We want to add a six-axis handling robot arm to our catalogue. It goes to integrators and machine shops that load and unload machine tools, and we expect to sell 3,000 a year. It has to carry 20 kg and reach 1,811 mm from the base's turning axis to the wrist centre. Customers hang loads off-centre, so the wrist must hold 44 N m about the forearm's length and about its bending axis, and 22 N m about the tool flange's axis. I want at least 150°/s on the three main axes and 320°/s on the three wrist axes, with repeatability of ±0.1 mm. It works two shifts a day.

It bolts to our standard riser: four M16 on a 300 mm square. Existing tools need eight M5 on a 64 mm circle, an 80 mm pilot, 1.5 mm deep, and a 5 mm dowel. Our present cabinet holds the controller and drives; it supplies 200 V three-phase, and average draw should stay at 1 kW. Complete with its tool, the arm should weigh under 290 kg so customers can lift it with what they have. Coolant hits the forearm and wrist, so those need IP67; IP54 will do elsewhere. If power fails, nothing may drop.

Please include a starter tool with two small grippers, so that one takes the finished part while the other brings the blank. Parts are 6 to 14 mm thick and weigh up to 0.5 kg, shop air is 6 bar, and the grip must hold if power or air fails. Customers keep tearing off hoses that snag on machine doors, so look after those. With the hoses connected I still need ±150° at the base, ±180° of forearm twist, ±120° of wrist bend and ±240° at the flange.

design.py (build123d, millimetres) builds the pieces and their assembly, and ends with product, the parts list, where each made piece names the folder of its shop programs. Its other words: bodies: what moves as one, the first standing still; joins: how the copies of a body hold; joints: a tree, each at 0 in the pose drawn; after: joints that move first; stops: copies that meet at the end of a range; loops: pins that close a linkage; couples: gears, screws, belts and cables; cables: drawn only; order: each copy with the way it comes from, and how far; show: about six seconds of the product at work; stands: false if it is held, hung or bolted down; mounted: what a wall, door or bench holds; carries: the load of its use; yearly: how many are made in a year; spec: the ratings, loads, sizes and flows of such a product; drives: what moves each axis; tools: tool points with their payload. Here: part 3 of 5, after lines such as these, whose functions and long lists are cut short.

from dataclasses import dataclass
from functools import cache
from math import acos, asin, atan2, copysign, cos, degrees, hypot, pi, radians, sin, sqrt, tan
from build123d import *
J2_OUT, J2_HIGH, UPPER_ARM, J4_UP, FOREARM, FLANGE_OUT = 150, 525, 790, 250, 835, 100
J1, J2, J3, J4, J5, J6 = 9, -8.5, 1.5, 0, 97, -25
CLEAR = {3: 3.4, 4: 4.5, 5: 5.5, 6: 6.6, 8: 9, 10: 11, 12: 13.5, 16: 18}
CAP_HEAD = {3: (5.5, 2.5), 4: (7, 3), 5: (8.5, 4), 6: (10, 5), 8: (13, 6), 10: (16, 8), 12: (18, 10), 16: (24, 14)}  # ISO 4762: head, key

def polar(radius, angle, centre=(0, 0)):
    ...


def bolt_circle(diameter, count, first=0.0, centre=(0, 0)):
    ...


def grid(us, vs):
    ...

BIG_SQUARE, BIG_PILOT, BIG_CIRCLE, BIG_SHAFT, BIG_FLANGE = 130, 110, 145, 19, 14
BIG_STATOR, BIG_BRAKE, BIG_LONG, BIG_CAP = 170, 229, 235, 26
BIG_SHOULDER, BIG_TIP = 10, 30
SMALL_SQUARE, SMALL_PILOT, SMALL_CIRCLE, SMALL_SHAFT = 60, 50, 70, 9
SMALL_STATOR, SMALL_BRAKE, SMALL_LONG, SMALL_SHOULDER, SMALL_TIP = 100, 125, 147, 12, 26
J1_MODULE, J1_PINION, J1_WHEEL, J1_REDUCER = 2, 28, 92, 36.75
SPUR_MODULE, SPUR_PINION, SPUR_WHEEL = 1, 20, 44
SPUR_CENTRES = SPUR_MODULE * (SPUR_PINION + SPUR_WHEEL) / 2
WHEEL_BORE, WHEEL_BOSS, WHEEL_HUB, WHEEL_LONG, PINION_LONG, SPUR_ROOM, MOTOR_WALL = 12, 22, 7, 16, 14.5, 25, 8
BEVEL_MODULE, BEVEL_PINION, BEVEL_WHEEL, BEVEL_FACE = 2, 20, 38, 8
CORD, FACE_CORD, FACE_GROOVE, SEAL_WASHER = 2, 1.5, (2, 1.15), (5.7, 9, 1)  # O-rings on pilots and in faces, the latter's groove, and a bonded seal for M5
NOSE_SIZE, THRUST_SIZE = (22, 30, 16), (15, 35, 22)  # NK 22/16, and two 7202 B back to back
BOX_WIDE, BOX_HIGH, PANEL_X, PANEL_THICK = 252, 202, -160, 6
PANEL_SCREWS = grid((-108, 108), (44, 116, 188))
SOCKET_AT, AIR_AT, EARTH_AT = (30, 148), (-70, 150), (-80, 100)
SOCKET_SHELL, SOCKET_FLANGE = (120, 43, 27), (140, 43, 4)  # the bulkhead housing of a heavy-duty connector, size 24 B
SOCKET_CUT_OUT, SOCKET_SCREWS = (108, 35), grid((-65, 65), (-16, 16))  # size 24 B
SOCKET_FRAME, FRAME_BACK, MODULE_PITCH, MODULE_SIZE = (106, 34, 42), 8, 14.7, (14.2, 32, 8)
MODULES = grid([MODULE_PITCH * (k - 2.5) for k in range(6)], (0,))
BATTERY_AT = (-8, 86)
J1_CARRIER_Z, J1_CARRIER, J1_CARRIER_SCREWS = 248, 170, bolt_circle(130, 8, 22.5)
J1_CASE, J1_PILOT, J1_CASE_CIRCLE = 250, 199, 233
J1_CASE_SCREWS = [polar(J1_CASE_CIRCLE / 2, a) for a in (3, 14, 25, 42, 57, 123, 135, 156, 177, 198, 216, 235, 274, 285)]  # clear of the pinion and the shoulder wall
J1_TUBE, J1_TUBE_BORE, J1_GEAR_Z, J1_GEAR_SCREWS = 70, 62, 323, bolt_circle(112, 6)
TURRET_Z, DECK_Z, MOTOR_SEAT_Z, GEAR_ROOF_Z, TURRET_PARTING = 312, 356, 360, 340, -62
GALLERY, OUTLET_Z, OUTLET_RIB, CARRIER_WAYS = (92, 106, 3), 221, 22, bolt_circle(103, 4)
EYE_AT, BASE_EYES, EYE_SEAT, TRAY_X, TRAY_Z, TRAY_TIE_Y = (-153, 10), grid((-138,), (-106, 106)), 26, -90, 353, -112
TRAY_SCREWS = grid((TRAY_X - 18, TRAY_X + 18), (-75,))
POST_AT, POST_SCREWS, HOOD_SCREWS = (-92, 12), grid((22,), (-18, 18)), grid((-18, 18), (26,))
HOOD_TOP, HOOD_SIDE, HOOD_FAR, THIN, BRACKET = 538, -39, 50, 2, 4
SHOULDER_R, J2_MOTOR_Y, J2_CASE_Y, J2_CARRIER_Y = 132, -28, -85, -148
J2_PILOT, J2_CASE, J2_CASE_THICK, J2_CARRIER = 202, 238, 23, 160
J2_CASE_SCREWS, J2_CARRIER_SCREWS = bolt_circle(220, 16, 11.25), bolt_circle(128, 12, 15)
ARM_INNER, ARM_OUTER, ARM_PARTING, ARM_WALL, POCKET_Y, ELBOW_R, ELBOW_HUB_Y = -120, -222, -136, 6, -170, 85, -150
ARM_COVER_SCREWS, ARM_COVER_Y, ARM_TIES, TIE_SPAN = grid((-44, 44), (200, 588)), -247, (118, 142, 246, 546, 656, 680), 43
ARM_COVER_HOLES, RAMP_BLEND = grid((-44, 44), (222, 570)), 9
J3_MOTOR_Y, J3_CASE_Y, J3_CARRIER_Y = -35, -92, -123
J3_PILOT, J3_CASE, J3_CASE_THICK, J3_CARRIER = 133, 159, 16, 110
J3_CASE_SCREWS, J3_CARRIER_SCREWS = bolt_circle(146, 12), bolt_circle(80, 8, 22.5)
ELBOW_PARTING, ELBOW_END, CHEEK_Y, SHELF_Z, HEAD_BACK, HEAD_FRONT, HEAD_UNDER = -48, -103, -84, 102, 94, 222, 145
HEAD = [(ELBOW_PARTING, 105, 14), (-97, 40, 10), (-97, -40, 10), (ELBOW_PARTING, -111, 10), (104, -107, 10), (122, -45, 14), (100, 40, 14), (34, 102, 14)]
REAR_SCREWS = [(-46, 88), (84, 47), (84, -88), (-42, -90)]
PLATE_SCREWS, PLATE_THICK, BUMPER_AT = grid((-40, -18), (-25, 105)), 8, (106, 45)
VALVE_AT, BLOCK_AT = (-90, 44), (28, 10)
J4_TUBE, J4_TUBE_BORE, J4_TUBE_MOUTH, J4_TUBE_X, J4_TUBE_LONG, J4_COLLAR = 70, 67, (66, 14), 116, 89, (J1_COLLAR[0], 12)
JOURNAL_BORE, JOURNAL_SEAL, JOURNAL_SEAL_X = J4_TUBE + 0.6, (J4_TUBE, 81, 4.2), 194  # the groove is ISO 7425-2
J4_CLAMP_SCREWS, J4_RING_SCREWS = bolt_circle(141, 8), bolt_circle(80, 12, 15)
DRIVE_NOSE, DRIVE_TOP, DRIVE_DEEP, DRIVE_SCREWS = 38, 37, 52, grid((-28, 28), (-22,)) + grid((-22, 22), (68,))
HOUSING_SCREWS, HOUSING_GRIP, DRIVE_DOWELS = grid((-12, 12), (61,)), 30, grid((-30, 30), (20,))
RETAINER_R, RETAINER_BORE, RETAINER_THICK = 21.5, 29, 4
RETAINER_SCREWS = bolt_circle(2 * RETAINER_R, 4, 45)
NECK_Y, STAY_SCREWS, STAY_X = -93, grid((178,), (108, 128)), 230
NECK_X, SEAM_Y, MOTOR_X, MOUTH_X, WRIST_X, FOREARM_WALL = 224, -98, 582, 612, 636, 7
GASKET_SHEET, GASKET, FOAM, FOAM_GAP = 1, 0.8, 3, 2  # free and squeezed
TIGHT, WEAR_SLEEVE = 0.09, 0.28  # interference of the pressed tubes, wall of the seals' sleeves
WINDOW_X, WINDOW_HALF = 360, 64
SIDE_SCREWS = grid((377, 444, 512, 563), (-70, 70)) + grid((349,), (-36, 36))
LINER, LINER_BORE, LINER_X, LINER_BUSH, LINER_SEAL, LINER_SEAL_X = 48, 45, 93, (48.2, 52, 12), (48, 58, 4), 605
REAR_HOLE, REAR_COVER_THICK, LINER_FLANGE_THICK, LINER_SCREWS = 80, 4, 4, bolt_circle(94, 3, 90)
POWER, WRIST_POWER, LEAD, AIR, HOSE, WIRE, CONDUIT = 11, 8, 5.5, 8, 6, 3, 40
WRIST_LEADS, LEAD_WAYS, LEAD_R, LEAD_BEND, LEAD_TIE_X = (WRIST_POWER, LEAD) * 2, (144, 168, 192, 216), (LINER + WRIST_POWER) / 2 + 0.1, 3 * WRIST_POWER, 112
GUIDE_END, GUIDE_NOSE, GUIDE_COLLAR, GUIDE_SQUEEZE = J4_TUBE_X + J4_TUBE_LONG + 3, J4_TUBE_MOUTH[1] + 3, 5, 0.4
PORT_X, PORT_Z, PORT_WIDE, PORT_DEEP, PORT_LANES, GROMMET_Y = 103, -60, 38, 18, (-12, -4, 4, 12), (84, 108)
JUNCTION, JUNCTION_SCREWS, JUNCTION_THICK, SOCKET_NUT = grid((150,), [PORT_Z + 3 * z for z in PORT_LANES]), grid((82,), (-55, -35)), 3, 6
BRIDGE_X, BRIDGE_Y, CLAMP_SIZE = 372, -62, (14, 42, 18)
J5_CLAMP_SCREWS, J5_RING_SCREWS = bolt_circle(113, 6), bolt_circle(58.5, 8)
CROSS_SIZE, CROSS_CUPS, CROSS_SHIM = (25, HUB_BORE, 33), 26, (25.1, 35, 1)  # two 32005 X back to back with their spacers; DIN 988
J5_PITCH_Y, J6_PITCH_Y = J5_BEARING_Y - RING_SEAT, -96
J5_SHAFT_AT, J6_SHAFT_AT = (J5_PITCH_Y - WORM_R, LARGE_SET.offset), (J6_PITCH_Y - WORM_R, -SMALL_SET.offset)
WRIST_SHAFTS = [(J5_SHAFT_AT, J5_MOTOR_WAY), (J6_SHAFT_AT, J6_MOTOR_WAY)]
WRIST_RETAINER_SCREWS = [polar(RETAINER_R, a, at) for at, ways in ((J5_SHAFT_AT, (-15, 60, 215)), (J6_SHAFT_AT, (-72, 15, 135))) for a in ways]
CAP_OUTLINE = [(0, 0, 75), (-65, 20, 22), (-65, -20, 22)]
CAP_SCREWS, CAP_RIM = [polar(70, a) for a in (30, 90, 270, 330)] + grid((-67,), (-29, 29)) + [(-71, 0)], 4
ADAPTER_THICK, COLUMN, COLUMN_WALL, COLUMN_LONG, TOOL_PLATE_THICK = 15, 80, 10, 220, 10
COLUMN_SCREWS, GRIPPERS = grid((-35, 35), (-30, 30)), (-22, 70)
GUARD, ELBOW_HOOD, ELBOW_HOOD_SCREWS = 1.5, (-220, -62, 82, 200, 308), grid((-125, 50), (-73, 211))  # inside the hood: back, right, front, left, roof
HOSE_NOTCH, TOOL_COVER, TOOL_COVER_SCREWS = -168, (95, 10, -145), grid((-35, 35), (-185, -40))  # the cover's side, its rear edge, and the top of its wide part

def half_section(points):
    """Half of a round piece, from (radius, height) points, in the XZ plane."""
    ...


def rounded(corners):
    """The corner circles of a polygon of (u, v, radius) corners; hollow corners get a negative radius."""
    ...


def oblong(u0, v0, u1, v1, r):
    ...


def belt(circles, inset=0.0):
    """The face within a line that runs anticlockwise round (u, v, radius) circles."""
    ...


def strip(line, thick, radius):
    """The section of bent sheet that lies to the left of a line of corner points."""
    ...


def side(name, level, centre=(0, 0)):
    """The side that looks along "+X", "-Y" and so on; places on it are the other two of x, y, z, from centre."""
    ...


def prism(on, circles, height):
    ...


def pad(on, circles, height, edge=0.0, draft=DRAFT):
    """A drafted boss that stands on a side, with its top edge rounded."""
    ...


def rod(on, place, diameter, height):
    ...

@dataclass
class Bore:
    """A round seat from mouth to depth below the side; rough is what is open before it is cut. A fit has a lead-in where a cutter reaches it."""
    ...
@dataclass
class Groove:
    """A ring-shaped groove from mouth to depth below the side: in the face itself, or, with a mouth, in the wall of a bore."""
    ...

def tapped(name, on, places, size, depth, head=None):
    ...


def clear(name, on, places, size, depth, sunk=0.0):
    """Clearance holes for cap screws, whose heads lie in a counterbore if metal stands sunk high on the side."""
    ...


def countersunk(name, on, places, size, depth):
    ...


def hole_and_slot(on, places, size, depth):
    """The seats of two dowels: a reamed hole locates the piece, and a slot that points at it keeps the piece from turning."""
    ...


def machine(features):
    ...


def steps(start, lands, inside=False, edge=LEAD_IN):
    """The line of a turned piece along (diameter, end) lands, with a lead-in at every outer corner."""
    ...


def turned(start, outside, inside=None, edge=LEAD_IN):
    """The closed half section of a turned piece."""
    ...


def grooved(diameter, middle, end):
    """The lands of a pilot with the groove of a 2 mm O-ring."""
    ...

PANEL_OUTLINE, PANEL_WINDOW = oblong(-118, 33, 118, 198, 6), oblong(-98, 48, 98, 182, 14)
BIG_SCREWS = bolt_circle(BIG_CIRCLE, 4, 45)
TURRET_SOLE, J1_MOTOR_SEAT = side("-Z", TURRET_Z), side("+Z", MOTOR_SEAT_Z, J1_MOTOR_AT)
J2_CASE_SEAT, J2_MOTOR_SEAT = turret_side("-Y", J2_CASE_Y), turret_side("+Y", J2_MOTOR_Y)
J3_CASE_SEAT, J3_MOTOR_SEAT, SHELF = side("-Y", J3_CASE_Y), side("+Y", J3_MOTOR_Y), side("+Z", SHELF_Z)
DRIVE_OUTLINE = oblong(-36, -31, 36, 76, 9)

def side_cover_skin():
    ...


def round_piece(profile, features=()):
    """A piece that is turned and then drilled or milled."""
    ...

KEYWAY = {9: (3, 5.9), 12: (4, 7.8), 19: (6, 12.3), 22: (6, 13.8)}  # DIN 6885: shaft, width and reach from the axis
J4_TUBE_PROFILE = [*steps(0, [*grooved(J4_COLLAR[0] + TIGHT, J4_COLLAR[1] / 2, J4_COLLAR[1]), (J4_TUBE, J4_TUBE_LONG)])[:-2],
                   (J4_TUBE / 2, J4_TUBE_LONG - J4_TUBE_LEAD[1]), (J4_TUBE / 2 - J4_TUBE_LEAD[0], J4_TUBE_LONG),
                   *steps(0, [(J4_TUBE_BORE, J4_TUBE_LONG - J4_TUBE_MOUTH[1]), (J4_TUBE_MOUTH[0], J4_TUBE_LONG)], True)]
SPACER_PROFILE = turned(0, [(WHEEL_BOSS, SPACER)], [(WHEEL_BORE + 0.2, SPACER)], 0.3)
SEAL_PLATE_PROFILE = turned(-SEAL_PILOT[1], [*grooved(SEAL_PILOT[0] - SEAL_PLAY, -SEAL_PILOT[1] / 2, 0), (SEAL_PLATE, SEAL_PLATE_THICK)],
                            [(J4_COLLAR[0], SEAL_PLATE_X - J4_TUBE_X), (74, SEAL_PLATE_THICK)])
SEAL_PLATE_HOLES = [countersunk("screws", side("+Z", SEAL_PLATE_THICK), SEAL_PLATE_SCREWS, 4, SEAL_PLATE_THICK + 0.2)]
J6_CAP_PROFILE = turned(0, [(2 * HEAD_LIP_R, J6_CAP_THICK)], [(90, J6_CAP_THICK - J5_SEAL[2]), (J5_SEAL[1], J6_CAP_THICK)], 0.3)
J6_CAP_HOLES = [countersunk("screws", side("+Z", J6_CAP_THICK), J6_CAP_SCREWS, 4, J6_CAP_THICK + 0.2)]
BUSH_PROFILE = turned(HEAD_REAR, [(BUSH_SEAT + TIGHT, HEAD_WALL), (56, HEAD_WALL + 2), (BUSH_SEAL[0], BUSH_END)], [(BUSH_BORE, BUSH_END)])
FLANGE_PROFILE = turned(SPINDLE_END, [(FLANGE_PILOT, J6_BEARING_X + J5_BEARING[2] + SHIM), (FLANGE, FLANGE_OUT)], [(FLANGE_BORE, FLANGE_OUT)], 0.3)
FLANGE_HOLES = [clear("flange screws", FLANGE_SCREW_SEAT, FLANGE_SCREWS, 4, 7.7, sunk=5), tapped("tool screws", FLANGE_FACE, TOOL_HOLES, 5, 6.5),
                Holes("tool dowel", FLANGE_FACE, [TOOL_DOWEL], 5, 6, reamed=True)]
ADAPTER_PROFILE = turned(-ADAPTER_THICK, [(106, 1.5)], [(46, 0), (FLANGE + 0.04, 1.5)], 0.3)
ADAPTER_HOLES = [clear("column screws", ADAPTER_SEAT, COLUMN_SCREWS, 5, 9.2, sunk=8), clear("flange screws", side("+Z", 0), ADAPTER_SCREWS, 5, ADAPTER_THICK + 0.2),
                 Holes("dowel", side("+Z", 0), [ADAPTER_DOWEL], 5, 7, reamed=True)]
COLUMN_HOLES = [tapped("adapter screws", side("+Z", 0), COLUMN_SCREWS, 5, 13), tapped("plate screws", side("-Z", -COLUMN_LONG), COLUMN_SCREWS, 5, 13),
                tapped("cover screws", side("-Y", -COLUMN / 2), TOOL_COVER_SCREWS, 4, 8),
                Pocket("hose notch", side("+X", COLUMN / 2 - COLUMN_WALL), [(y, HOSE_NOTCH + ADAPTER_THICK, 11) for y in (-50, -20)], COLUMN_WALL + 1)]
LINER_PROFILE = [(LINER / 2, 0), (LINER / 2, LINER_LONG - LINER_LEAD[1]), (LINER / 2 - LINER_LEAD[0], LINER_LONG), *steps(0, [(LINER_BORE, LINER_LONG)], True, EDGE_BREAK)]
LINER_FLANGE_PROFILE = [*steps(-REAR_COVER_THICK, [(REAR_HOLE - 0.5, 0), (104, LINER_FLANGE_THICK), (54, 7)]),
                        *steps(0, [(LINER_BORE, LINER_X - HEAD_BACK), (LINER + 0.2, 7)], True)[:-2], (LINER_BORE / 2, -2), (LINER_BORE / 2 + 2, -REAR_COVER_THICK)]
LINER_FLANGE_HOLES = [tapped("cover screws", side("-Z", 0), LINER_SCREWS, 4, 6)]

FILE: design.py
def lead_guide_body():
    collar, nose, end = (J4_TUBE_BORE + GUIDE_SQUEEZE) / 2, (J4_TUBE_MOUTH[0] + GUIDE_SQUEEZE) / 2, GUIDE_COLLAR + GUIDE_NOSE
    return round_piece([(0, 0), (collar, 0), (collar, GUIDE_COLLAR), (nose, GUIDE_COLLAR), (nose, end - 1), (nose - GUIDE_SQUEEZE / 2, end), (0, end)])


def make_lead_guide():
    """A rubber ring with a channel for each lead, which is pressed in from the bore before the liner shuts it."""
    with BuildPart() as guide:
        add(lead_guide_body())
        revolve(half_section([(0, 0), *steps(0, [(LINER + 0.4, GUIDE_COLLAR + GUIDE_NOSE)], True, 1)[::-1], (0, GUIDE_COLLAR + GUIDE_NOSE)]), Axis.Z, mode=Mode.SUBTRACT)
        with BuildSketch():
            for d, way in zip(WRIST_LEADS, LEAD_WAYS):
                with PolarLocations(LEAD_R, 1, way):
                    Circle(d / 2)
                    Rectangle(WRIST_POWER, 0.75 * d, align=(Align.MAX, Align.CENTER))
        extrude(amount=GUIDE_COLLAR + GUIDE_NOSE, mode=Mode.SUBTRACT)
    return guide.part


def make_j4_cable_tube():
    return round_piece(J4_TUBE_PROFILE)


@cache
def make_wheel_spacer():
    return round_piece(SPACER_PROFILE)


def make_seal_plate():
    return round_piece(SEAL_PLATE_PROFILE, SEAL_PLATE_HOLES)


def make_j6_seal_cap():
    return round_piece(J6_CAP_PROFILE, J6_CAP_HOLES)


def make_guide_bush():
    return round_piece(BUSH_PROFILE)


def make_tool_flange():
    return round_piece(FLANGE_PROFILE, FLANGE_HOLES)


def make_tool_adapter():
    return round_piece(ADAPTER_PROFILE, ADAPTER_HOLES)


def make_liner():
    return round_piece(LINER_PROFILE)


def make_liner_flange():
    return round_piece(LINER_FLANGE_PROFILE, LINER_FLANGE_HOLES)


COLUMN_SECTION = [(way * x, y) for way in (1, -1) for x, y in [(COLUMN / 2 - COLUMN_WALL, COLUMN / 2 - COLUMN_WALL), (COLUMN / 2 - COLUMN_WALL, -COLUMN / 2),
                                                               (COLUMN / 2, -COLUMN / 2), (COLUMN / 2, COLUMN / 2)][::way]]


def make_tool_column():
    with BuildPart() as column:
        with BuildSketch():
            Polygon(*COLUMN_SECTION, align=None)
        extrude(amount=-COLUMN_LONG)
        machine(COLUMN_HOLES)
    return column.part


# ================================================================ sheet pieces
def pierce(places, diameter):
    with Locations(*places):
        Circle(diameter / 2, mode=Mode.SUBTRACT)


def tie_slots(places):
    with Locations(*places):
        SlotOverall(9, 3.2, rotation=90, mode=Mode.SUBTRACT)


BATTERY_SCREWS, BASE_POST_AT = grid((-35, 35), (-24, 24)), (64, 106)
PANEL_INSIDE = side("+Z", PANEL_THICK)
PANEL_HOLES = [tapped("socket screws", side("+Z", PANEL_THICK, SOCKET_AT), SOCKET_SCREWS, 4, 8), tapped("battery case screws", side("+Z", PANEL_THICK, BATTERY_AT), BATTERY_SCREWS, 4, 8),
               tapped("post screws", side("+Z", PANEL_THICK, BASE_POST_AT), [(v, -u) for u, v in POST_SCREWS], 6, 9),
               tapped("earth screw", PANEL_INSIDE, [EARTH_AT], 6, 9), tapped("air coupling", PANEL_INSIDE, [AIR_AT], 10, 10)]


def panel_blank():
    with BuildPart() as panel:
        with BuildSketch():
            add(belt(PANEL_OUTLINE))
            with Locations(SOCKET_AT):
                RectangleRounded(*SOCKET_CUT_OUT, 3, mode=Mode.SUBTRACT)
            with Locations(BATTERY_AT):
                RectangleRounded(60, 60, 6, mode=Mode.SUBTRACT)
            pierce(PANEL_SCREWS, CLEAR[6])
        extrude(amount=PANEL_THICK)
    return panel.part


def drilled(blank, features):
    with BuildPart() as piece:
        add(blank)
        machine(features)
    return piece.part


def make_connector_panel():
    return drilled(panel_blank(), PANEL_HOLES)


POST_KNEE, POST_LEAN, POST_TIE, BUNDLE = 46, 8, 46, 40
POST_TAB = Pos(0, 0, POST_KNEE) * Rot(0, POST_LEAN, 0)
POST_HOLES = [tapped("hood screws", side("-X", 0), HOOD_SCREWS, 4, 6)]


def post_blank():
    with BuildPart() as post:
        extrude(Plane.XZ * strip([polar(58, 90 - POST_LEAN, (0, POST_KNEE)), (0, POST_KNEE), (0, 0), (33, 0)], BRACKET, BRACKET), 29, both=True)
        with BuildSketch():
            with Locations(*POST_SCREWS):
                Circle(CLEAR[6] / 2)
        extrude(amount=BRACKET, mode=Mode.SUBTRACT)
        with BuildSketch(Plane(POST_TAB * Plane.YZ.location)):
            with Locations(*grid((-BUNDLE / 2, BUNDLE / 2), (POST_TIE,))):
                SlotOverall(10, BRACKET, rotation=90)
        extrude(amount=BRACKET, mode=Mode.SUBTRACT)
    return post.part


@cache
def make_cable_post():
    return drilled(post_blank(), POST_HOLES)


def make_cable_hood():
    back, edge = POST_AT[0] - THIN, HOOD_SIDE + 2 * THIN
    with BuildPart() as hood:
        extrude(Plane.XZ.offset(-HOOD_FAR) * strip([(18, HOOD_TOP), (-68, HOOD_TOP), (back, 470), (back, 372)], THIN, THIN), HOOD_FAR - edge, dir=(0, -1, 0))
        extrude(Plane.XZ.offset(-HOOD_FAR) * strip([(40, 505), (40, HOOD_TOP), (18, HOOD_TOP)], THIN, THIN), HOOD_FAR + 16, dir=(0, -1, 0))
        extrude(Plane.YZ.offset(-63) * strip([(edge + 1, HOOD_TOP), (HOOD_SIDE, HOOD_TOP), (HOOD_SIDE, HOOD_TOP - 8)], THIN, THIN), 81, dir=(1, 0, 0))
        with BuildSketch(Plane.XY.offset(HOOD_TOP - THIN)):
            Polygon((18, edge + 2), (34, -16), (18, -16), align=None)
        extrude(amount=THIN)
        with BuildSketch(Plane.XZ.offset(-HOOD_SIDE)):
            Polygon((18, HOOD_TOP - 8), (-71, HOOD_TOP - 8), (back, 470), (-31, 470), (-31, 400), (18, 400), align=None)
        extrude(amount=-THIN)
        with BuildSketch(side("+X", back, (POST_AT[1], MOTOR_SEAT_Z)).plane):
            with Locations(*HOOD_SCREWS):
                Circle(CLEAR[4] / 2)
        extrude(amount=THIN, mode=Mode.SUBTRACT)
    return hood.part


SLEEVE, SLEEVE_TIE, STAY_TIE_AT = 48, 51, (-62, 98)


def make_sleeve_tray():
    with BuildPart() as tray:
        with BuildSketch():
            add(belt(oblong(TRAY_X - 33, -172, TRAY_X + 33, -65, 6)))
            pierce(TRAY_SCREWS, CLEAR[6])
            tie_slots(grid((TRAY_X - SLEEVE_TIE / 2, TRAY_X + SLEEVE_TIE / 2), (TRAY_TIE_Y,)))
        extrude(amount=BRACKET)
    return tray.part


def make_sleeve_stay():
    y, z = STAY_TIE_AT
    with BuildPart() as stay:
        extrude(Pos(0, 0, z - 33) * strip([(STAY_X, y + 12), (STAY_X, NECK_Y), (169, NECK_Y)], BRACKET, BRACKET), 72, dir=(0, 0, 1))
        with BuildSketch(Plane.XZ.offset(-NECK_Y)):
            Polygon((169, z), (169, z - 33), (STAY_X - 12, z - 33), align=None)
            with Locations(*STAY_SCREWS):
                Circle(CLEAR[6] / 2)
        extrude(amount=BRACKET, mode=Mode.SUBTRACT)
        with BuildSketch(Plane.YZ.offset(STAY_X)):
            with Locations(*grid((y,), (z - SLEEVE_TIE / 2, z + SLEEVE_TIE / 2))):
                SlotOverall(10, BRACKET)
        extrude(amount=BRACKET, mode=Mode.SUBTRACT)
    return stay.part


def make_arm_cover():
    low, high, roof = 162, 636, ARM_COVER_Y + THIN
    hat = [(55, ARM_OUTER), (32, ARM_OUTER), (28, roof), (-28, roof), (-32, ARM_OUTER), (-55, ARM_OUTER)]
    with BuildPart() as cover:
        extrude(Pos(0, 0, low) * strip(hat, THIN, THIN), high - low, dir=(0, 0, 1))
        with BuildSketch(Plane.XZ.offset(-roof)):
            add([belt(oblong(-33, 84, 33, low - 6, 7)), belt(oblong(-33, high + 6, 33, 700, 7)), belt(oblong(-24, 100, 24, 690, 0))])
        extrude(amount=THIN)
        with BuildSketch(Plane.XZ.offset(-ARM_OUTER)):
            with Locations(*grid((-TIE_SPAN / 2, TIE_SPAN / 2), ARM_TIES)):
                SlotOverall(8, 2.4, rotation=90)
            with Locations(*ARM_COVER_SCREWS):
                Circle(CLEAR[8] / 2)
            with Locations(*ARM_COVER_HOLES):
                Circle(CLEAR[4] / 2)
        extrude(amount=ARM_OUTER - ARM_COVER_Y, mode=Mode.SUBTRACT)
    return cover.part


J4_CLAMP_THICK, J5_CLAMP_THICK = 5, 4
REAR_COVER_HOLES = [countersunk("liner screws", side("-Z", 0), LINER_SCREWS, 4, 5)]


def rear_cover_blank():
    with BuildPart() as cover:
        with BuildSketch():
            add(belt(rounded([(u, max(v, -98), r) for u, v, r in HEAD]), 1))
            Circle(REAR_HOLE / 2, mode=Mode.SUBTRACT)
            pierce(REAR_SCREWS, CLEAR[4])
        extrude(amount=REAR_COVER_THICK)
    return cover.part


def make_rear_cover():
    return drilled(rear_cover_blank(), REAR_COVER_HOLES)


def make_junction_plate():
    with BuildPart() as plate:
        with BuildSketch():
            add(belt(rounded([(73, -64, 4), (112, -64, 6), (134, -110, 6), (165, -110, 6), (165, -10, 6), (134, -10, 6), (112, -26, 6), (73, -26, 4)])))
            pierce(JUNCTION_SCREWS, CLEAR[5])
            pierce(JUNCTION, 12.5)
        extrude(amount=JUNCTION_THICK)
    return plate.part


VALVE_SCREWS, BLOCK_SCREWS = [(22, -44), (-22, 44)], [(0, -62), (0, 62)]
PLATE_HOLES = [tapped("valve screws", side("+Z", PLATE_THICK, VALVE_AT), VALVE_SCREWS, 4, 10), tapped("block screws", side("+Z", PLATE_THICK, BLOCK_AT), BLOCK_SCREWS, 4, 10),
               tapped("hood screws", side("+Z", PLATE_THICK), ELBOW_HOOD_SCREWS, 5, 10)]


def plate_blank():
    with BuildPart() as plate:
        with BuildSketch():
            add(belt(oblong(-139, -83, 65, 240, 4)))
            pierce(PLATE_SCREWS, CLEAR[6])
        extrude(amount=PLATE_THICK)
    return plate.part


def make_equipment_plate():
    return drilled(plate_blank(), PLATE_HOLES)


def make_elbow_hood():
    """It stands on the equipment plate, over the valves and hoses; the leads enter at its open front, beside the J4 head."""
    back, right, front, left, roof = ELBOW_HOOD
    foot, top = SHELF_Z + PLATE_THICK, roof + GUARD
    hat = [(right - 20, foot), (right, foot), (right, roof), (left, roof), (left, foot), (left + 20, foot)]
    with BuildPart() as hood:
        extrude(Plane.YZ.offset(back + 2 * GUARD) * strip(hat, GUARD, GUARD), front - back - 2 * GUARD, dir=(1, 0, 0))
        extrude(Plane.XZ.offset(4 - left) * strip([(back + 30, top), (back - GUARD, top), (back - GUARD, foot)], GUARD, GUARD), left - right - 8, dir=(0, -1, 0))
        add(prism(side("+Z", foot - 1), oblong(back - 9, right - 30, -135, left + 30, 0), 9), mode=Mode.SUBTRACT)  # no feet behind the plate
        with BuildSketch(Plane.XY.offset(foot)):
            with Locations(*ELBOW_HOOD_SCREWS):
                Circle(CLEAR[5] / 2)
        extrude(amount=GUARD, mode=Mode.SUBTRACT)
    return hood.part


def flat_ring(outer, inner, thick):
    with BuildPart() as ring:
        with BuildSketch():
            Circle(outer / 2)
            Circle(inner / 2, mode=Mode.SUBTRACT)
        extrude(amount=thick)
    return ring.part


J4_CLAMP, J5_CLAMP = (153, 118, J4_CLAMP_THICK), (126, 90, J5_CLAMP_THICK)
J4_CLAMP_HOLES = [clear("screws", side("+Z", J4_CLAMP_THICK), J4_CLAMP_SCREWS, 5, 6)]
J5_CLAMP_HOLES = [countersunk("screws", side("+Z", J5_CLAMP_THICK), J5_CLAMP_SCREWS, 4, 5)]
RETAINER_HOLES = [countersunk("screws", side("+Z", RETAINER_THICK), RETAINER_SCREWS, 4, 5)]
WRIST_RETAINER_HOLES = [countersunk("screws", side("-Z", 0), WRIST_RETAINER_SCREWS, 4, 5)]


def make_j4_clamp_ring():
    return drilled(flat_ring(*J4_CLAMP), J4_CLAMP_HOLES)


def make_j5_clamp_ring():
    return drilled(flat_ring(*J5_CLAMP), J5_CLAMP_HOLES)


def retainer_blank():
    with BuildPart() as retainer:
        with BuildSketch():
            add(belt([(*p, 7.5) for p in RETAINER_SCREWS]))
            Circle(RETAINER_BORE / 2, mode=Mode.SUBTRACT)
        extrude(amount=RETAINER_THICK)
    return retainer.part


def make_bearing_retainer():
    return drilled(retainer_blank(), RETAINER_HOLES)


def wrist_retainer_blank():
    with BuildPart() as retainer:
        with BuildSketch():
            add(belt([(*J6_SHAFT_AT, 23.5), *((*polar(10, way, at), 24) for at, way in WRIST_SHAFTS[::-1]), (*J5_SHAFT_AT, 23.5)]))
            pierce([J5_SHAFT_AT, J6_SHAFT_AT], RETAINER_BORE)
        extrude(amount=RETAINER_THICK)
    return retainer.part


def make_wrist_retainer():
    return drilled(wrist_retainer_blank(), WRIST_RETAINER_HOLES)


SMALL_SCREWS, MOTOR_PLATE_TOP = bolt_circle(SMALL_CIRCLE, 4, 45), side("+Z", MOTOR_WALL, (0, SPUR_CENTRES))
MOTOR_PLATE_CUTS = [Bore("motor pilot", MOTOR_PLATE_TOP, SMALL_PILOT, MOTOR_WALL + 0.5, SMALL_PILOT - 0.8),
                    clear("motor screws", MOTOR_PLATE_TOP, SMALL_SCREWS, 5, MOTOR_WALL + 0.2),
                    *hole_and_slot(side("+Z", MOTOR_WALL), DRIVE_DOWELS, 5, MOTOR_WALL + 0.2)]


def motor_plate_blank():
    with BuildPart() as plate:
        with BuildSketch():
            add(belt(DRIVE_OUTLINE))
            pierce([(0, SPUR_CENTRES)], MOTOR_PLATE_CUTS[0].rough)
            pierce(DRIVE_SCREWS, 5.8)
        extrude(amount=MOTOR_WALL)
    return plate.part


def make_j4_motor_plate():
    return drilled(motor_plate_blank(), MOTOR_PLATE_CUTS)


def make_side_gasket():
    with BuildPart() as gasket:
        with BuildSketch():
            add(belt(rounded([(332, -42, 20), (360, -75.5, 20), (MOTOR_X, -75.5, 1), (MOTOR_X, 75.5, 1), (360, 75.5, 20), (332, 42, 20)])))
            add(belt(oblong(WINDOW_X, -WINDOW_HALF, WRIST_X, WINDOW_HALF, 26)), mode=Mode.SUBTRACT)
            pierce(SIDE_SCREWS, CLEAR[4])
        extrude(amount=GASKET_SHEET)
    return gasket.part


def make_panel_gasket():
    with BuildPart() as gasket:
        with BuildSketch():
            add(belt(PANEL_OUTLINE))
            add(belt(PANEL_WINDOW), mode=Mode.SUBTRACT)
            pierce(PANEL_SCREWS, CLEAR[6])
        extrude(amount=GASKET_SHEET)
    return gasket.part


def make_wrist_gasket():
    with BuildPart() as gasket:
        with BuildSketch():
            add(belt(CAP_OUTLINE))
            Circle(65, mode=Mode.SUBTRACT)
            pierce(CAP_SCREWS, CLEAR[4])
        extrude(amount=GASKET_SHEET)
    return gasket.part


TOOL_PLATE_END, CHEEK_THICK, CHEEK_SCREWS, FINGER_THICK = -80, 6, grid((-35, 35), (TOOL_PLATE_THICK / 2,)), 4
GRIPPER_PORTS, GRIPPER_SCREWS, FINGER_SCREWS, GRIPPER_HIGH = grid((0, 14), (-19,)), grid((-15, 15), (-48,)), grid((-5, 5), (-68,)), 45
TOOL_PLATE_HOLES = [*[tapped("gripper screws", side("-Z", 0, (x, 0)), GRIPPER_SCREWS, 5, 12) for x in GRIPPERS],
                    countersunk("column screws", side("-Z", 0), COLUMN_SCREWS, 5, 10.2), tapped("cheek screws", side("-X", TOOL_PLATE_END), CHEEK_SCREWS, 5, 12)]


def tool_plate_blank():
    with BuildPart() as plate:
        with BuildSketch():
            add(belt(oblong(TOOL_PLATE_END, -58, 98, 54, 4)))
            with Locations(*((x + 7, GRIPPER_PORTS[0][1]) for x in GRIPPERS)):
                SlotOverall(28, 14, mode=Mode.SUBTRACT)
        extrude(amount=TOOL_PLATE_THICK)
    return plate.part


def make_tool_plate():
    return drilled(tool_plate_blank(), TOOL_PLATE_HOLES)


def make_tool_cover():
    """It shuts the column's open side, and screens the second gripper's hoses from the notch to their fittings."""
    far, rear, high = TOOL_COVER
    with BuildPart() as cover:
        extrude(Pos(0, 0, 0.5 - COLUMN_LONG) * strip([(far, rear), (far, -COLUMN / 2), (-COLUMN / 2, -COLUMN / 2)], GUARD, GUARD), COLUMN_LONG - 1, dir=(0, 0, 1))
        add(prism(side("+Z", high), oblong(COLUMN / 2, -60, far + 20, rear + 10, 0), 160), mode=Mode.SUBTRACT)
        with BuildSketch(Plane.XZ.offset(COLUMN / 2)):
            with Locations(*TOOL_COVER_SCREWS):
                Circle(CLEAR[4] / 2)
        extrude(amount=GUARD, mode=Mode.SUBTRACT)
    return cover.part


def make_tool_cheek():
    with BuildPart() as cheek:
        with BuildSketch():
            add(belt(rounded([(-58, 12, 4), (-58, -28, 8), (-36, -42, 8), (42, -42, 12), (56, -24, 8), (56, 12, 4)])))
            pierce(CHEEK_SCREWS, CLEAR[5])
        extrude(amount=CHEEK_THICK)
    return cheek.part


FINGER_HOLES = [tapped("screws", side("+Z", FINGER_THICK), FINGER_SCREWS, 4, 6)]


def finger_blank():
    with BuildPart() as finger:
        with BuildSketch():
            add(belt(rounded([(-11, -61, 2), (-11, -80, 6), (-6, -98, 3), (6, -98, 3), (11, -80, 6), (11, -61, 2)])))
        extrude(amount=FINGER_THICK)
    return finger.part


@cache
def make_finger():
    return drilled(finger_blank(), FINGER_HOLES)


# ================================================================ bought parts
def socket_head(profile, key, top, deep):
    with BuildPart() as screw:
        revolve(half_section(profile), Axis.Z)
        with BuildSketch(Plane.XY.offset(top)):
            RegularPolygon(key / 2, 6, major_radius=False)
        extrude(amount=-deep, mode=Mode.SUBTRACT)
    return screw.part


def shank(size, length):
    return [(0, -length), (size / 2 - 0.5, -length), (size / 2, 0.5 - length)]


@cache
def cap_screw(size, length):  # ISO 4762
    head, key = CAP_HEAD[size]
    return socket_head([*shank(size, length), (size / 2, 0), (head / 2, 0), (head / 2, 0.9 * size), (head / 2 - 0.1 * size, size), (0, size)], key, size, 0.55 * size)


@cache
def flat_screw(size, length):  # ISO 10642
    return socket_head([*shank(size, length), (size / 2, -0.62 * size), (1.12 * size, 0), (0, 0)], 0.6 * size, 0, 0.4 * size)


@cache
def screw_plug(size=10, length=8):  # ISO 4026
    return socket_head([*shank(size, length), (size / 2, 0), (0, 0)], size / 2, 0, 4)


@cache
def hex_nut(size, flats, high):  # ISO 4032 and ISO 4035
    with BuildPart() as nut:
        with BuildSketch():
            RegularPolygon(flats / 2, 6, major_radius=False)
            Circle(size / 2, mode=Mode.SUBTRACT)
        extrude(amount=high)
    return nut.part


LUG_LONG, LUG_THICK = 18, 0.8  # DIN 46234, 6-2.5


def earth_lug():
    with BuildPart() as lug:
        add([prism(side("+Z", 0), [(0, 0, 5.5), (0, 12, 2)], LUG_THICK), rod(side("+Y", 11), (0, 2.4), 4.5, LUG_LONG - 11)])
        plain_holes(side("+Z", LUG_THICK), [(0, 0)], 6.5, LUG_THICK)
    return lug.part


def wear_sleeve(shaft, wide):
    return flat_ring(shaft + 2 * WEAR_SLEEVE, shaft - TIGHT, wide)


def port_grommet():
    """It lies in the head's notch, where the rear cover squeezes it onto the leads."""
    near, far = GROMMET_Y
    with BuildPart() as grommet:
        add(prism(side("+Y", near), oblong(HEAD_BACK - 0.5, -PORT_WIDE / 2 - 0.2, HEAD_BACK + PORT_DEEP, PORT_WIDE / 2 + 0.2, 0), far - near))
        for d, z in zip(WRIST_LEADS, PORT_LANES):
            plain_holes(side("+Y", far), [(PORT_X, z)], d, far - near)
    return grommet.part


def liner_bush():
    bore, outside, long = LINER_BUSH
    return round_piece(turned(0, [(outside + 0.05, long)], [(bore, long)]))


def lead_tie():
    aside = LEAD_BEND - sqrt(LEAD_BEND ** 2 - (PORT_X + LEAD_BEND - LEAD_TIE_X) ** 2)
    loop = [(0, 0, LINER / 2), *((*polar(hypot(LEAD_R, aside), way + degrees(atan2(aside, LEAD_R))), WRIST_POWER / 2) for way in LEAD_WAYS)]
    with BuildPart() as tie:
        extrude(belt(loop, -1.2) - belt(loop), 2.4, both=True)
    return tie.part


@cache
def lead_clamp():
    long, wide, high = CLAMP_SIZE
    with BuildPart() as clamp:
        add(prism(side("+Z", 0), oblong(-long / 2, -wide / 2, long / 2, wide / 2, 2), high))
        plain_holes(side("+Z", high), [(0, 0)], CLEAR[4], high)
        for d, (u, _) in zip(WRIST_LEADS, SMALL_SOCKETS):
            plain_holes(side("+X", long / 2), [(-u, high / 2)], d, long)
    return clamp.part


SOCKET_BODY, SOCKET_THREAD = 22, JUNCTION_THICK + SOCKET_NUT + 8


@cache
def panel_socket():
    return round_piece(turned(-SOCKET_BODY, [(13, -8), (17, 0), (12, SOCKET_THREAD)]))


def foam_strip():
    """As it lies along the side cover's front end."""
    with BuildPart() as foam:
        add(Pos(2 * FOAM, 0, 0) * side_cover_skin())
        add(prism(side("-Y", SEAM_Y - GASKET_SHEET), oblong(MOTOR_X - FOAM, -90, MOTOR_X, 90, 0), 50), mode=Mode.INTERSECT)
    return foam.part


@cache
def washer(bore, outside, thick):
    return flat_ring(outside, bore, thick)


@cache
def cable_tie(span, high, sheet, wide):
    """A tie that runs through two slots of a sheet and round the cables on its +y side; they run along z."""
    loop = rounded([(-span / 2 - 0.6, -sheet - 1.2, 1.5), (span / 2 + 0.6, -sheet - 1.2, 1.5), *((way * (span / 2 + 0.6), high + 1.2, high / 2 - 1) for way in (1, -1))])
    with BuildPart() as tie:
        extrude(belt(loop) - belt(loop, 1.2), wide / 2, both=True)
    return tie.part


@cache
def dowel(size, length):  # ISO 2338
    return round_piece(turned(0, [(size, length)]))


@cache
def parallel_key(size, length):  # DIN 6885 A, lying along Z with its underside on x = 0
    return prism(side("+X", 0), [(0, way * (length - size) / 2, size / 2) for way in (-1, 1)], size)


@cache
def bearing_ring(bore, outside, wide, outer, share=0.32):
    track = bore + share * (outside - bore)
    return round_piece(turned(0, [(outside if outer else track, wide)], [(track + 0.1 if outer else bore, wide)], 0.3))


@cache
def needle_bearing():
    """Outer ring and rollers, which run on the shaft's own hardened journal."""
    bore, outside, wide = NOSE_SIZE
    return round_piece(turned(0, [(outside, wide)], [(bore + 0.04, wide)], 0.3))


def taper_cups():
    bore, outside, wide = CROSS_SIZE
    end = (wide + CROSS_CUPS) / 2
    return round_piece(turned(end - CROSS_CUPS, [(outside, end)], [((bore + outside) / 2 + 0.1, end)], 0.3))


@cache
def lip_seal(bore, outside, wide, wall=1.6):
    r, far = bore / 2, outside / 2
    lip = r + wall + 0.8
    return round_piece([(r + 0.6, 0), (far, 0), (far, wide), (far - wall, wide), (far - wall, wall), (lip, wall), (lip, wide - 0.6), (r + 0.6, wide - 0.6), (r - 0.25, wide - 1.6)])


def journal_seal():
    """A sliding ring on the tube, and the O-ring that presses it, drawn as one."""
    bore, outside, wide = JOURNAL_SEAL
    return round_piece(turned(0.1, [(outside + 0.4, wide - 0.1)], [(bore - 0.4, wide - 0.1)], 1))


@cache
def o_ring(bore, cord):
    with BuildPart() as ring:
        Torus((bore + cord) / 2, cord / 2)
    return ring.part


def octagon(across, flat):
    a, b = across / 2, flat / 2
    return belt(rounded([(u, v, 1.5) for u, v in ((a, b), (b, a), (-b, a), (-a, b), (-a, -b), (-b, -a), (b, -a), (a, -b))]))


def plain_holes(on, places, diameter, depth):
    add([rod(on.deeper(depth), p, diameter, depth) for p in places], mode=Mode.SUBTRACT)


POWER_SOCKET, ENCODER_SOCKET = side("+Y", BIG_SQUARE / 2 + 4, (0, 205)), side("+Y", 46, (0, BIG_LONG + 13))
SMALL_SOCKETS = grid((-13, 13), (0,))


@cache
def big_motor():
    """Frame and stator, with the flange on z = 0 and the shaft toward -z."""
    with BuildPart() as motor:
        extrude(octagon(BIG_SQUARE, 100), BIG_FLANGE, dir=(0, 0, 1))
        extrude(octagon(BIG_SQUARE, 52), BIG_STATOR, dir=(0, 0, 1))
        revolve(half_section(turned(-7, grooved(BIG_PILOT, -3.5, 0), edge=0)), Axis.Z)
        revolve(half_section(turned(-7, [(25.1, 20), (72, BIG_STATOR - 12), (25.1, BIG_STATOR)], edge=0)), Axis.Z, mode=Mode.SUBTRACT)
        plain_holes(side("+Z", BIG_FLANGE), BIG_SCREWS, CLEAR[8], BIG_FLANGE)
    return motor.part


@cache
def big_brake():
    with BuildPart() as brake:
        extrude(Pos(0, 0, BIG_STATOR) * octagon(BIG_SQUARE, 52), BIG_BRAKE - BIG_STATOR, dir=(0, 0, 1))
        revolve(half_section(turned(BIG_STATOR, [(26, 184), (98, 194), (26, BIG_BRAKE)], edge=0)), Axis.Z, mode=Mode.SUBTRACT)
        add([prism(POWER_SOCKET.deeper(5), oblong(-15, -15, 15, 15, 3), 5), rod(POWER_SOCKET, (0, 0), 23, 10)])
    return brake.part

@cache
def big_encoder():
    with BuildPart() as encoder:
        extrude(Pos(0, 0, BIG_BRAKE) * octagon(BIG_SQUARE, 52), BIG_LONG - BIG_BRAKE, dir=(0, 0, 1))
        add(prism(side("+Z", BIG_LONG), oblong(-41, -41, 41, 41, 9), 5))
        loft([Pos(0, 0, BIG_LONG) * octagon(78, 46), Pos(0, 0, BIG_LONG + BIG_CAP) * octagon(68, 40)], ruled=True)
        add([rod(ENCODER_SOCKET.deeper(14), (0, 0), 18, 14), rod(ENCODER_SOCKET, (0, 0), 12, 8)])
        plain_holes(side("-Z", BIG_BRAKE), [(0, 0)], 52, 18)
        plain_holes(side("+Z", BIG_LONG), bolt_circle(126, 4, 22), 5, 2)
        plain_holes(side("+Z", BIG_LONG + 5), grid((-35, 35), (-35, 35)), 5, 2)
    return encoder.part


def rotor(tip, shoulder, shaft, lands, screw):
    wide, reach = KEYWAY[shaft]
    with BuildPart() as part:
        revolve(half_section(turned(-tip, [(shaft, -shoulder), *lands])), Axis.Z)
        add(prism(side("+X", 0), [(0, 1 + wide / 2 - tip, wide / 2), (0, -1 - wide / 2 - shoulder, wide / 2)], reach - 0.2))
        plain_holes(side("-Z", -tip), [(0, 0)], screw, 3 * screw)
    return part.part


@cache
def big_rotor():  # shaft, magnets, brake disc and encoder disc
    return rotor(BIG_TIP, BIG_SHOULDER, BIG_SHAFT, [(25, 24), (70, BIG_STATOR - 16), (25, 186), (94, 192), (25, BIG_BRAKE + 8), (46, BIG_BRAKE + 11)], 6)


@cache
def small_motor():
    with BuildPart() as motor:
        extrude(octagon(SMALL_SQUARE, 52), 10, dir=(0, 0, 1))
        chamfer(motor.faces().sort_by(Axis.Z)[0].edges(), 0.5)
        extrude(Pos(0, 0, 10) * octagon(SMALL_SQUARE, 30), SMALL_STATOR - 10, dir=(0, 0, 1))
        add(rod(side("-Z", 0), (0, 0), SMALL_PILOT, 3))
        machine([Groove("O-ring groove", side("-Z", 0), SMALL_PILOT, SMALL_PILOT + 2 * FACE_GROOVE[0], FACE_GROOVE[1])])
        revolve(half_section(turned(-3, [(12.1, 12), (32, SMALL_STATOR - 8), (12.1, SMALL_STATOR)], edge=0)), Axis.Z, mode=Mode.SUBTRACT)
        plain_holes(side("-Z", 0), SMALL_SCREWS, 5, 10)
    return motor.part


@cache
def small_brake():
    with BuildPart() as brake:
        extrude(Pos(0, 0, SMALL_STATOR) * octagon(SMALL_SQUARE, 30), SMALL_BRAKE - SMALL_STATOR, dir=(0, 0, 1))
        revolve(half_section(turned(SMALL_STATOR, [(13, SMALL_STATOR + 8), (46, SMALL_STATOR + 15), (13, SMALL_BRAKE)], edge=0)), Axis.Z, mode=Mode.SUBTRACT)
    return brake.part


@cache
def small_encoder():
    with BuildPart() as encoder:
        loft([Pos(0, 0, SMALL_BRAKE) * octagon(SMALL_SQUARE, 30), Pos(0, 0, SMALL_LONG) * octagon(SMALL_SQUARE - 4, 28)], ruled=True)
        add([rod(side("+Z", SMALL_LONG), p, 12, 8) for p in SMALL_SOCKETS])
        plain_holes(side("-Z", SMALL_BRAKE), [(0, 0)], 38, 14)
    return encoder.part


@cache
def small_rotor():
    return rotor(SMALL_TIP, SMALL_SHOULDER, SMALL_SHAFT, [(12, 14), (31, SMALL_STATOR - 10), (12, SMALL_STATOR + 9.5), (43, SMALL_STATOR + 13.5),
                                                          (12, SMALL_BRAKE + 6), (33, SMALL_BRAKE + 8)], 4)


PLUG_LONG, ELBOW_PLUG_HIGH, ELBOW_PLUG_OUT = 32, 24, 34


@cache
def straight_plug(thread=12):
    return round_piece([(0, 8), (thread / 2, 8), (thread / 2, 0), *steps(0, [(thread + 4, 12), (thread + 1, 24), (thread - 2, PLUG_LONG)]), (0, PLUG_LONG)])


@cache
def elbow_plug(thread, deep):
    with BuildPart() as plug:
        revolve(half_section(turned(0, [(thread + 6, 13), (thread + 2, ELBOW_PLUG_HIGH + thread / 2 + 1)])), Axis.Z)
        add(rod(side("+X", 0), (0, ELBOW_PLUG_HIGH), min(thread - 1, 19), ELBOW_PLUG_OUT))
        plain_holes(side("-Z", 0), [(0, 0)], thread, deep)
    return plug.part


def drilled_round(profile, *patterns):
    """A bought round part with patterns of plain holes: (side, places, diameter, depth)."""
    with BuildPart() as part:
        revolve(half_section(profile), Axis.Z)
        for pattern in patterns:
            plain_holes(*pattern)
    return part.part


J1_CASE_TAPS, J1_CARRIER_TAPS = (side("+Z", TURRET_Z), J1_CASE_SCREWS, 10, 27), (side("-Z", J1_CARRIER_Z), J1_CARRIER_SCREWS, 12, 24)
J1_INPUT_TAPS = (side("+Z", J1_GEAR_Z), J1_GEAR_SCREWS, 6, 12)
J1_RIB = (268, 294)


def waisted(carrier, low, high, end, play=0.0):
    """The lands of a reducer's carrier, whose two main bearings hold a rib of the case between them."""
    return [(carrier + 2 * play, low + play), (carrier - 6 + 2 * play, high - play), (carrier + 2 * play, end)]


def j1_case():
    lands = [(J1_PILOT, 285), (J1_CASE, TURRET_Z), *grooved(J1_PILOT, TURRET_Z + 3, TURRET_Z + 6)]
    return drilled_round(turned(256, lands, waisted(J1_CARRIER, *J1_RIB, TURRET_Z + 6, 0.05), 0), J1_CASE_TAPS)


def j1_carrier():
    return drilled_round(turned(J1_CARRIER_Z, waisted(J1_CARRIER, *J1_RIB, 306), [(72, 260), (92.1, 306)]), J1_CARRIER_TAPS,
                         (side("-Z", J1_CARRIER_Z), CARRIER_WAYS, 8, 306 - J1_CARRIER_Z))


def j1_input():
    return drilled_round(turned(261, [(92, 307), (124, J1_GEAR_Z), (90, J1_GEAR_Z + 2.5)], [(74, J1_GEAR_Z + 2.5)]), J1_INPUT_TAPS)


@dataclass(frozen=True)
class Reducer:
    """A cycloidal reducer whose motor lies on its axis; z runs from the motor's face to the output."""
    pilot: float
    flange: float
    carrier: float
    seat: float
    thick: float
    output: float
    case_screws: list
    carrier_screws: list
    sizes: tuple

    @property
    def taps(self):
        return side("+Z", self.output), self.carrier_screws, self.sizes[1], 2 * self.sizes[1]

    def case(self):
        lands = [*grooved(self.pilot, self.seat - 6, self.seat), (self.flange, self.seat + self.thick), (self.pilot, self.output - 8)]
        return drilled_round(turned(22, lands, waisted(self.carrier, 36, self.output - 20, self.output - 8, 0.05), 0), (side("-Z", self.seat), self.case_screws, CLEAR[self.sizes[0]], self.thick))

    def output_carrier(self):
        return drilled_round(turned(24, waisted(self.carrier, 36, self.output - 20, self.output), [(34.1, self.output)]), self.taps)

    def input_gear(self):
        with BuildPart() as gear:
            revolve(half_section(turned(BIG_SHOULDER, [(34, self.output - 8)], [(BIG_SHAFT, BIG_TIP + 0.5), (CLEAR[6], BIG_TIP + 6), (12, self.output - 8)])), Axis.Z)
            add(prism(side("+Z", 0), oblong(0, -3, KEYWAY[BIG_SHAFT][1], 3, 0), BIG_TIP + 0.5), mode=Mode.SUBTRACT)
        return gear.part


J2_UNIT = Reducer(J2_PILOT, J2_CASE, J2_CARRIER, J2_MOTOR_Y - J2_CASE_Y, J2_CASE_THICK, J2_MOTOR_Y - J2_CARRIER_Y, J2_CASE_SCREWS, J2_CARRIER_SCREWS, (8, 12))
J3_UNIT = Reducer(J3_PILOT, J3_CASE, J3_CARRIER, J3_MOTOR_Y - J3_CASE_Y, J3_CASE_THICK, J3_MOTOR_Y - J3_CARRIER_Y, J3_CASE_SCREWS, J3_CARRIER_SCREWS, (6, 10))


def bumper(diameter, high, pin):
    return round_piece(turned(0, [(diameter, high)], [(pin - 0.4, high)], 1))


def eye_bolt():  # DIN 580 M10
    with BuildPart() as eye:
        revolve(half_section([*shank(10, 17), (5, 0), (12.5, 0), (12.5, 3), (7, 8), (0, 8)]), Axis.Z)
        with Locations(Pos(0, 0, 23) * Rot(90, 0, 0)):
            Torus(17.5, 5)
    return eye.part


HOOD_LONG, HOOD_END, LATCH_X = 92, (92, 38), 30
GLANDS, GLAND_FLATS = grid((-20, 22), (0,)), 29  # M25, one for the cabinet's power cable and one for its signal cable


def centred(size, radius):
    return oblong(-size[0] / 2, -size[1] / 2, size[0] / 2, size[1] / 2, radius)


def base_socket():
    """Flange, housing and frame, with the backs of the modules behind the panel; the contacts are not drawn"""
    with BuildPart() as socket:
        for level, size, radius in ((0, SOCKET_FLANGE, 4), (0, SOCKET_SHELL, 5), (-FRAME_BACK, SOCKET_FRAME, 3)):
            add(prism(side("+Z", level), centred(size, radius), size[2]))
        add([prism(side("-Z", -FRAME_BACK, place), centred(MODULE_SIZE, 1), MODULE_SIZE[2]) for place in MODULES])
        plain_holes(side("-Z", 0), SOCKET_SCREWS, CLEAR[4], SOCKET_FLANGE[2])
    return socket.part


def base_plug():
    mouth, end = side("+Z", SOCKET_SHELL[2]), side("+Z", HOOD_LONG)
    with BuildPart() as plug:
        loft([mouth.sketch(belt(centred(SOCKET_SHELL, 5))), end.sketch(belt(centred(HOOD_END, 5)))], ruled=True)
        fillet(plug.faces().sort_by(Axis.Z)[-1].edges(), 3)
        add(prism(side("+Z", -FRAME_BACK), centred(SOCKET_FRAME, 3), SOCKET_FRAME[2]), mode=Mode.SUBTRACT)
        add([prism(side(way + "Y", 20 * sign), oblong(x - 7, 28, x + 7, 44, 4), 5) for way, sign in (("+", 1), ("-", -1)) for x in (-LATCH_X, LATCH_X)])  # latches
        with BuildSketch(end.plane):
            with Locations(*GLANDS):
                RegularPolygon(GLAND_FLATS / 2, 6, major_radius=False)
        extrude(amount=20)
    return plug.part


AIR_THREAD, AIR_FITTING_HIGH, AIR_FITTING_LEG, AIR_GRIP = 9, 22, 24, 18


def air_coupling():
    return round_piece(turned(-PANEL_THICK - AIR_THREAD, [(10, 0), (26, 20), (14, 34), (17, 50)], [(6, 50)]))


def air_fitting():
    """It is screwed onto the coupling's stub behind the panel, and seals on the stub's end; its leg swivels, and takes the hose."""
    mouth = side("+X", AIR_FITTING_LEG, (0, AIR_FITTING_HIGH))
    with BuildPart() as fitting:
        with BuildSketch(Plane.XY.offset(1)):
            RegularPolygon(7, 6, major_radius=False)
        extrude(amount=AIR_THREAD + 3)
        add([rod(side("+Z", 1), (0, 0), AIR + 5, AIR_FITTING_HIGH), rod(side("+X", -8), (0, AIR_FITTING_HIGH), AIR + 7, AIR_FITTING_LEG + 8)])
        plain_holes(side("-Z", 0), [(0, 0)], 10, AIR_THREAD)
        plain_holes(side("-Z", 0), [(0, 0)], 5.5, AIR_FITTING_HIGH)
        plain_holes(mouth, [(0, 0)], AIR, AIR_GRIP)
        plain_holes(mouth, [(0, 0)], 6, AIR_FITTING_LEG + 4)
    return fitting.part


UNION_LONG, HOSE_PITCH = 36, 6.4
HOSE_UNIONS, HOSE_UNION_Z = bolt_circle(17, 4, 135, (8, -18)), -96
AIR_UNION_AT, AIR_ELBOW_AT, AIR_ELBOW_LEG = (0, 150, 118), (-204, -20, 140), 20


@cache
def hose_union(hose):
    return round_piece(turned(0, [(hose + 5, 14), (hose + 3, UNION_LONG - 14), (hose + 5, UNION_LONG)], [(hose, UNION_LONG)]))


def air_elbow():
    with BuildPart() as elbow:
        Box(AIR + 6, AIR + 6, AIR + 6)
        add([rod(side("+" + axis, 0), (0, 0), AIR + 5, AIR_ELBOW_LEG) for axis in "XY"])
        plain_holes(side("+X", AIR_ELBOW_LEG), [(0, 0)], AIR, AIR_ELBOW_LEG)
        plain_holes(side("+Y", AIR_ELBOW_LEG), [(0, 0)], AIR + 0.2, AIR_ELBOW_LEG + 5)
    return elbow.part


CELLS, CELL, CELL_LONG = grid((-13.5, 13.5), (-13.5, 13.5)), 26.2, 50  # IEC R14


def battery_case():
    with BuildPart() as case:
        add(prism(side("+Z", 0), oblong(-40, -34, 40, 34, 6), 4))
        add(prism(side("-Z", 0), oblong(-29.5, -29.5, 29.5, 29.5, 8), CELL_LONG))
        plain_holes(side("+Z", 4), CELLS, CELL + 0.3, CELL_LONG)
        plain_holes(side("+Z", 4), BATTERY_SCREWS, CLEAR[4], 4)
        plain_holes(side("+Z", 4), [(0, 0)], 4, 12)
    return case.part


@cache
def cell():
    return round_piece(turned(0, [(CELL, CELL_LONG - 1.5), (7, CELL_LONG)]))


def battery_lid():
    with BuildPart() as lid:
        add(pad(side("+Z", 4), oblong(-30, -32, 30, 32, 8), 4, 1.5))
        plain_holes(side("+Z", 8), [(0, 0)], CLEAR[4], 4)
    return lid.part


STATIONS, VALVE_PORT_Z, VALVE_PLUG_Z, VALVE_INLET = (-27, -9, 9, 27), 22, 42, (-16, -64, 30)


def valve_manifold():
    with BuildPart() as valves:
        add(prism(side("+Z", 0), oblong(-35, -50, 35, 50, 2), 34))
        add([prism(side("+Z", 34), oblong(-34, y - 8.5, 34, y + 8.5, 1.5), 21) for y in STATIONS])
        add([rod(side("+Z", 55), p, 6, 1.5) for p in grid((-22, 0, 22), STATIONS)])
        add([rod(side("-X", -35), (y, VALVE_PORT_Z), 11, 8) for y in STATIONS] + [rod(side("+X", 34), (y, VALVE_PLUG_Z), 8, 8) for y in STATIONS])
        add([rod(side("-Y", -50), (6, VALVE_INLET[2]), 18, 23), rod(side("+X", VALVE_INLET[0]), VALVE_INLET[1:], 16, 22)])
        plain_holes(side("+Z", 34), VALVE_SCREWS, CLEAR[4], 34)
    return valves.part


BLOCK_HIGH, BLOCK_SOCKETS = 19, [(x, y) for y in (45, 15, -15, -45) for x in (-14, 14)]


def signal_block():
    with BuildPart() as block:
        add(pad(side("+Z", 0), oblong(-30, -69, 30, 69, 5), BLOCK_HIGH, 2))
        add([rod(side("+Z", BLOCK_HIGH), p, 12, 8) for p in BLOCK_SOCKETS])
        plain_holes(side("+Z", BLOCK_HIGH), BLOCK_SCREWS, CLEAR[4], BLOCK_HIGH)
    return block.part


JAW_FACES, JAW_THICK, JAW_STROKE, FITTING_HIGH = (-10, -34), 8, 12, 26


@cache
def gripper_body():
    with BuildPart() as body:
        add(prism(side("-Z", 0), oblong(-22, -58, 22, 2, 3), GRIPPER_HIGH))
        add(prism(side("+Z", JAW_FACES[0]), oblong(-10, -76, 10, -50, 2), JAW_THICK))
        add(prism(side("+Z", JAW_FACES[1] - JAW_THICK), oblong(-10.05, -60, 10.05, -24, 0), JAW_THICK + JAW_STROKE), mode=Mode.SUBTRACT)
        add([rod(side("-Z", 0), (0, y), 6, GRIPPER_HIGH) for y in (-50, -32)] + [rod(side("+Z", 0), p, 11, FITTING_HIGH) for p in GRIPPER_PORTS])
        plain_holes(side("+Z", 0), GRIPPER_SCREWS, CLEAR[5], GRIPPER_HIGH)
        plain_holes(side("+Z", 0), FINGER_SCREWS, CLEAR[4], 12)
    return body.part


@cache
def gripper_jaw():
    top = side("+Z", JAW_FACES[1])
    with BuildPart() as jaw:
        add(prism(top.deeper(JAW_THICK), oblong(-10, -76, 10, -25, 2), JAW_THICK))
        plain_holes(top, grid((0,), (-50, -32)), 6.06, JAW_THICK)
        plain_holes(top, FINGER_SCREWS, CLEAR[4], JAW_THICK)
    return jaw.part


# ================================================================ where the bodies stand
X, Y, Z = Vector(1, 0, 0), Vector(0, 1, 0), Vector(0, 0, 1)
FLIP = Rot(180, 0, 0)


def frame(origin, x, z):
    return Location(Plane(origin, x, z))


def up(height):
    return Pos(0, 0, height)


def point(place, at=(0, 0, 0)):
    return list((place * Pos(*at)).position)


def heading(place, way=Z):
    return list((place * Pos(*way)).position - place.position)


def meshed(way, turn, teeth, mate):
    """How far a spur gear is turned that lies in a direction from its mate."""
    return Rot(0, 0, way + 180 - (180 - (way - turn) * mate) / teeth)


TURRET_AT = Rot(0, 0, J1)
ARM_AT = TURRET_AT * Pos(J2_OUT, 0, J2_HIGH) * Rot(0, J2, 0)
ELBOW_AT = ARM_AT * up(UPPER_ARM) * Rot(0, J3, 0)
FOREARM_AT = ELBOW_AT * up(J4_UP) * Rot(J4, 0, 0)
WRIST_AT = FOREARM_AT * Pos(FOREARM, 0, 0) * Rot(0, J5, 0)
BEVEL_RATIO, SPUR_RATIO = BEVEL_WHEEL / BEVEL_PINION, SPUR_WHEEL / SPUR_PINION
CROSS_TURN = 180 / BEVEL_PINION - BEVEL_RATIO * J6
BODIES = {
    "base": Pos(), "turret": TURRET_AT, "upper arm": ARM_AT, "elbow": ELBOW_AT, "forearm": FOREARM_AT, "wrist": WRIST_AT,
    "flange": WRIST_AT * frame((0, 0, 0), -Y, X) * Rot(0, 0, J6),
    "cross shaft": WRIST_AT * side("-Y", 0).at() * Rot(0, 0, CROSS_TURN),
    "J6 ring": WRIST_AT * side("-Y", J6_PITCH_Y).at() * Rot(0, 0, CROSS_TURN),
    "J1 gear": TURRET_AT,
    "J1 rotor": TURRET_AT * J1_MOTOR_SEAT.at() * meshed(90, 0, J1_PINION, J1_WHEEL),
    "J2 rotor": TURRET_AT * J2_MOTOR_SEAT.at(),
    "J3 rotor": ELBOW_AT * J3_MOTOR_SEAT.at()}
BIG_MOTORS = [("J1", "turret", J1_MOTOR_SEAT), ("J2", "turret", J2_MOTOR_SEAT), ("J3", "elbow", J3_MOTOR_SEAT)]
TOOL = frame((0, 0, FLANGE_OUT), -Y, -Z)
TOOL_PLATE = TOOL * up(-ADAPTER_THICK - COLUMN_LONG - TOOL_PLATE_THICK)
JAWS = {"left jaw": TOOL_PLATE * Pos(GRIPPERS[0], 0), "right jaw": TOOL_PLATE * Pos(GRIPPERS[1], 0)}
BODIES.update({jaw: BODIES["flange"] * place for jaw, place in JAWS.items()})
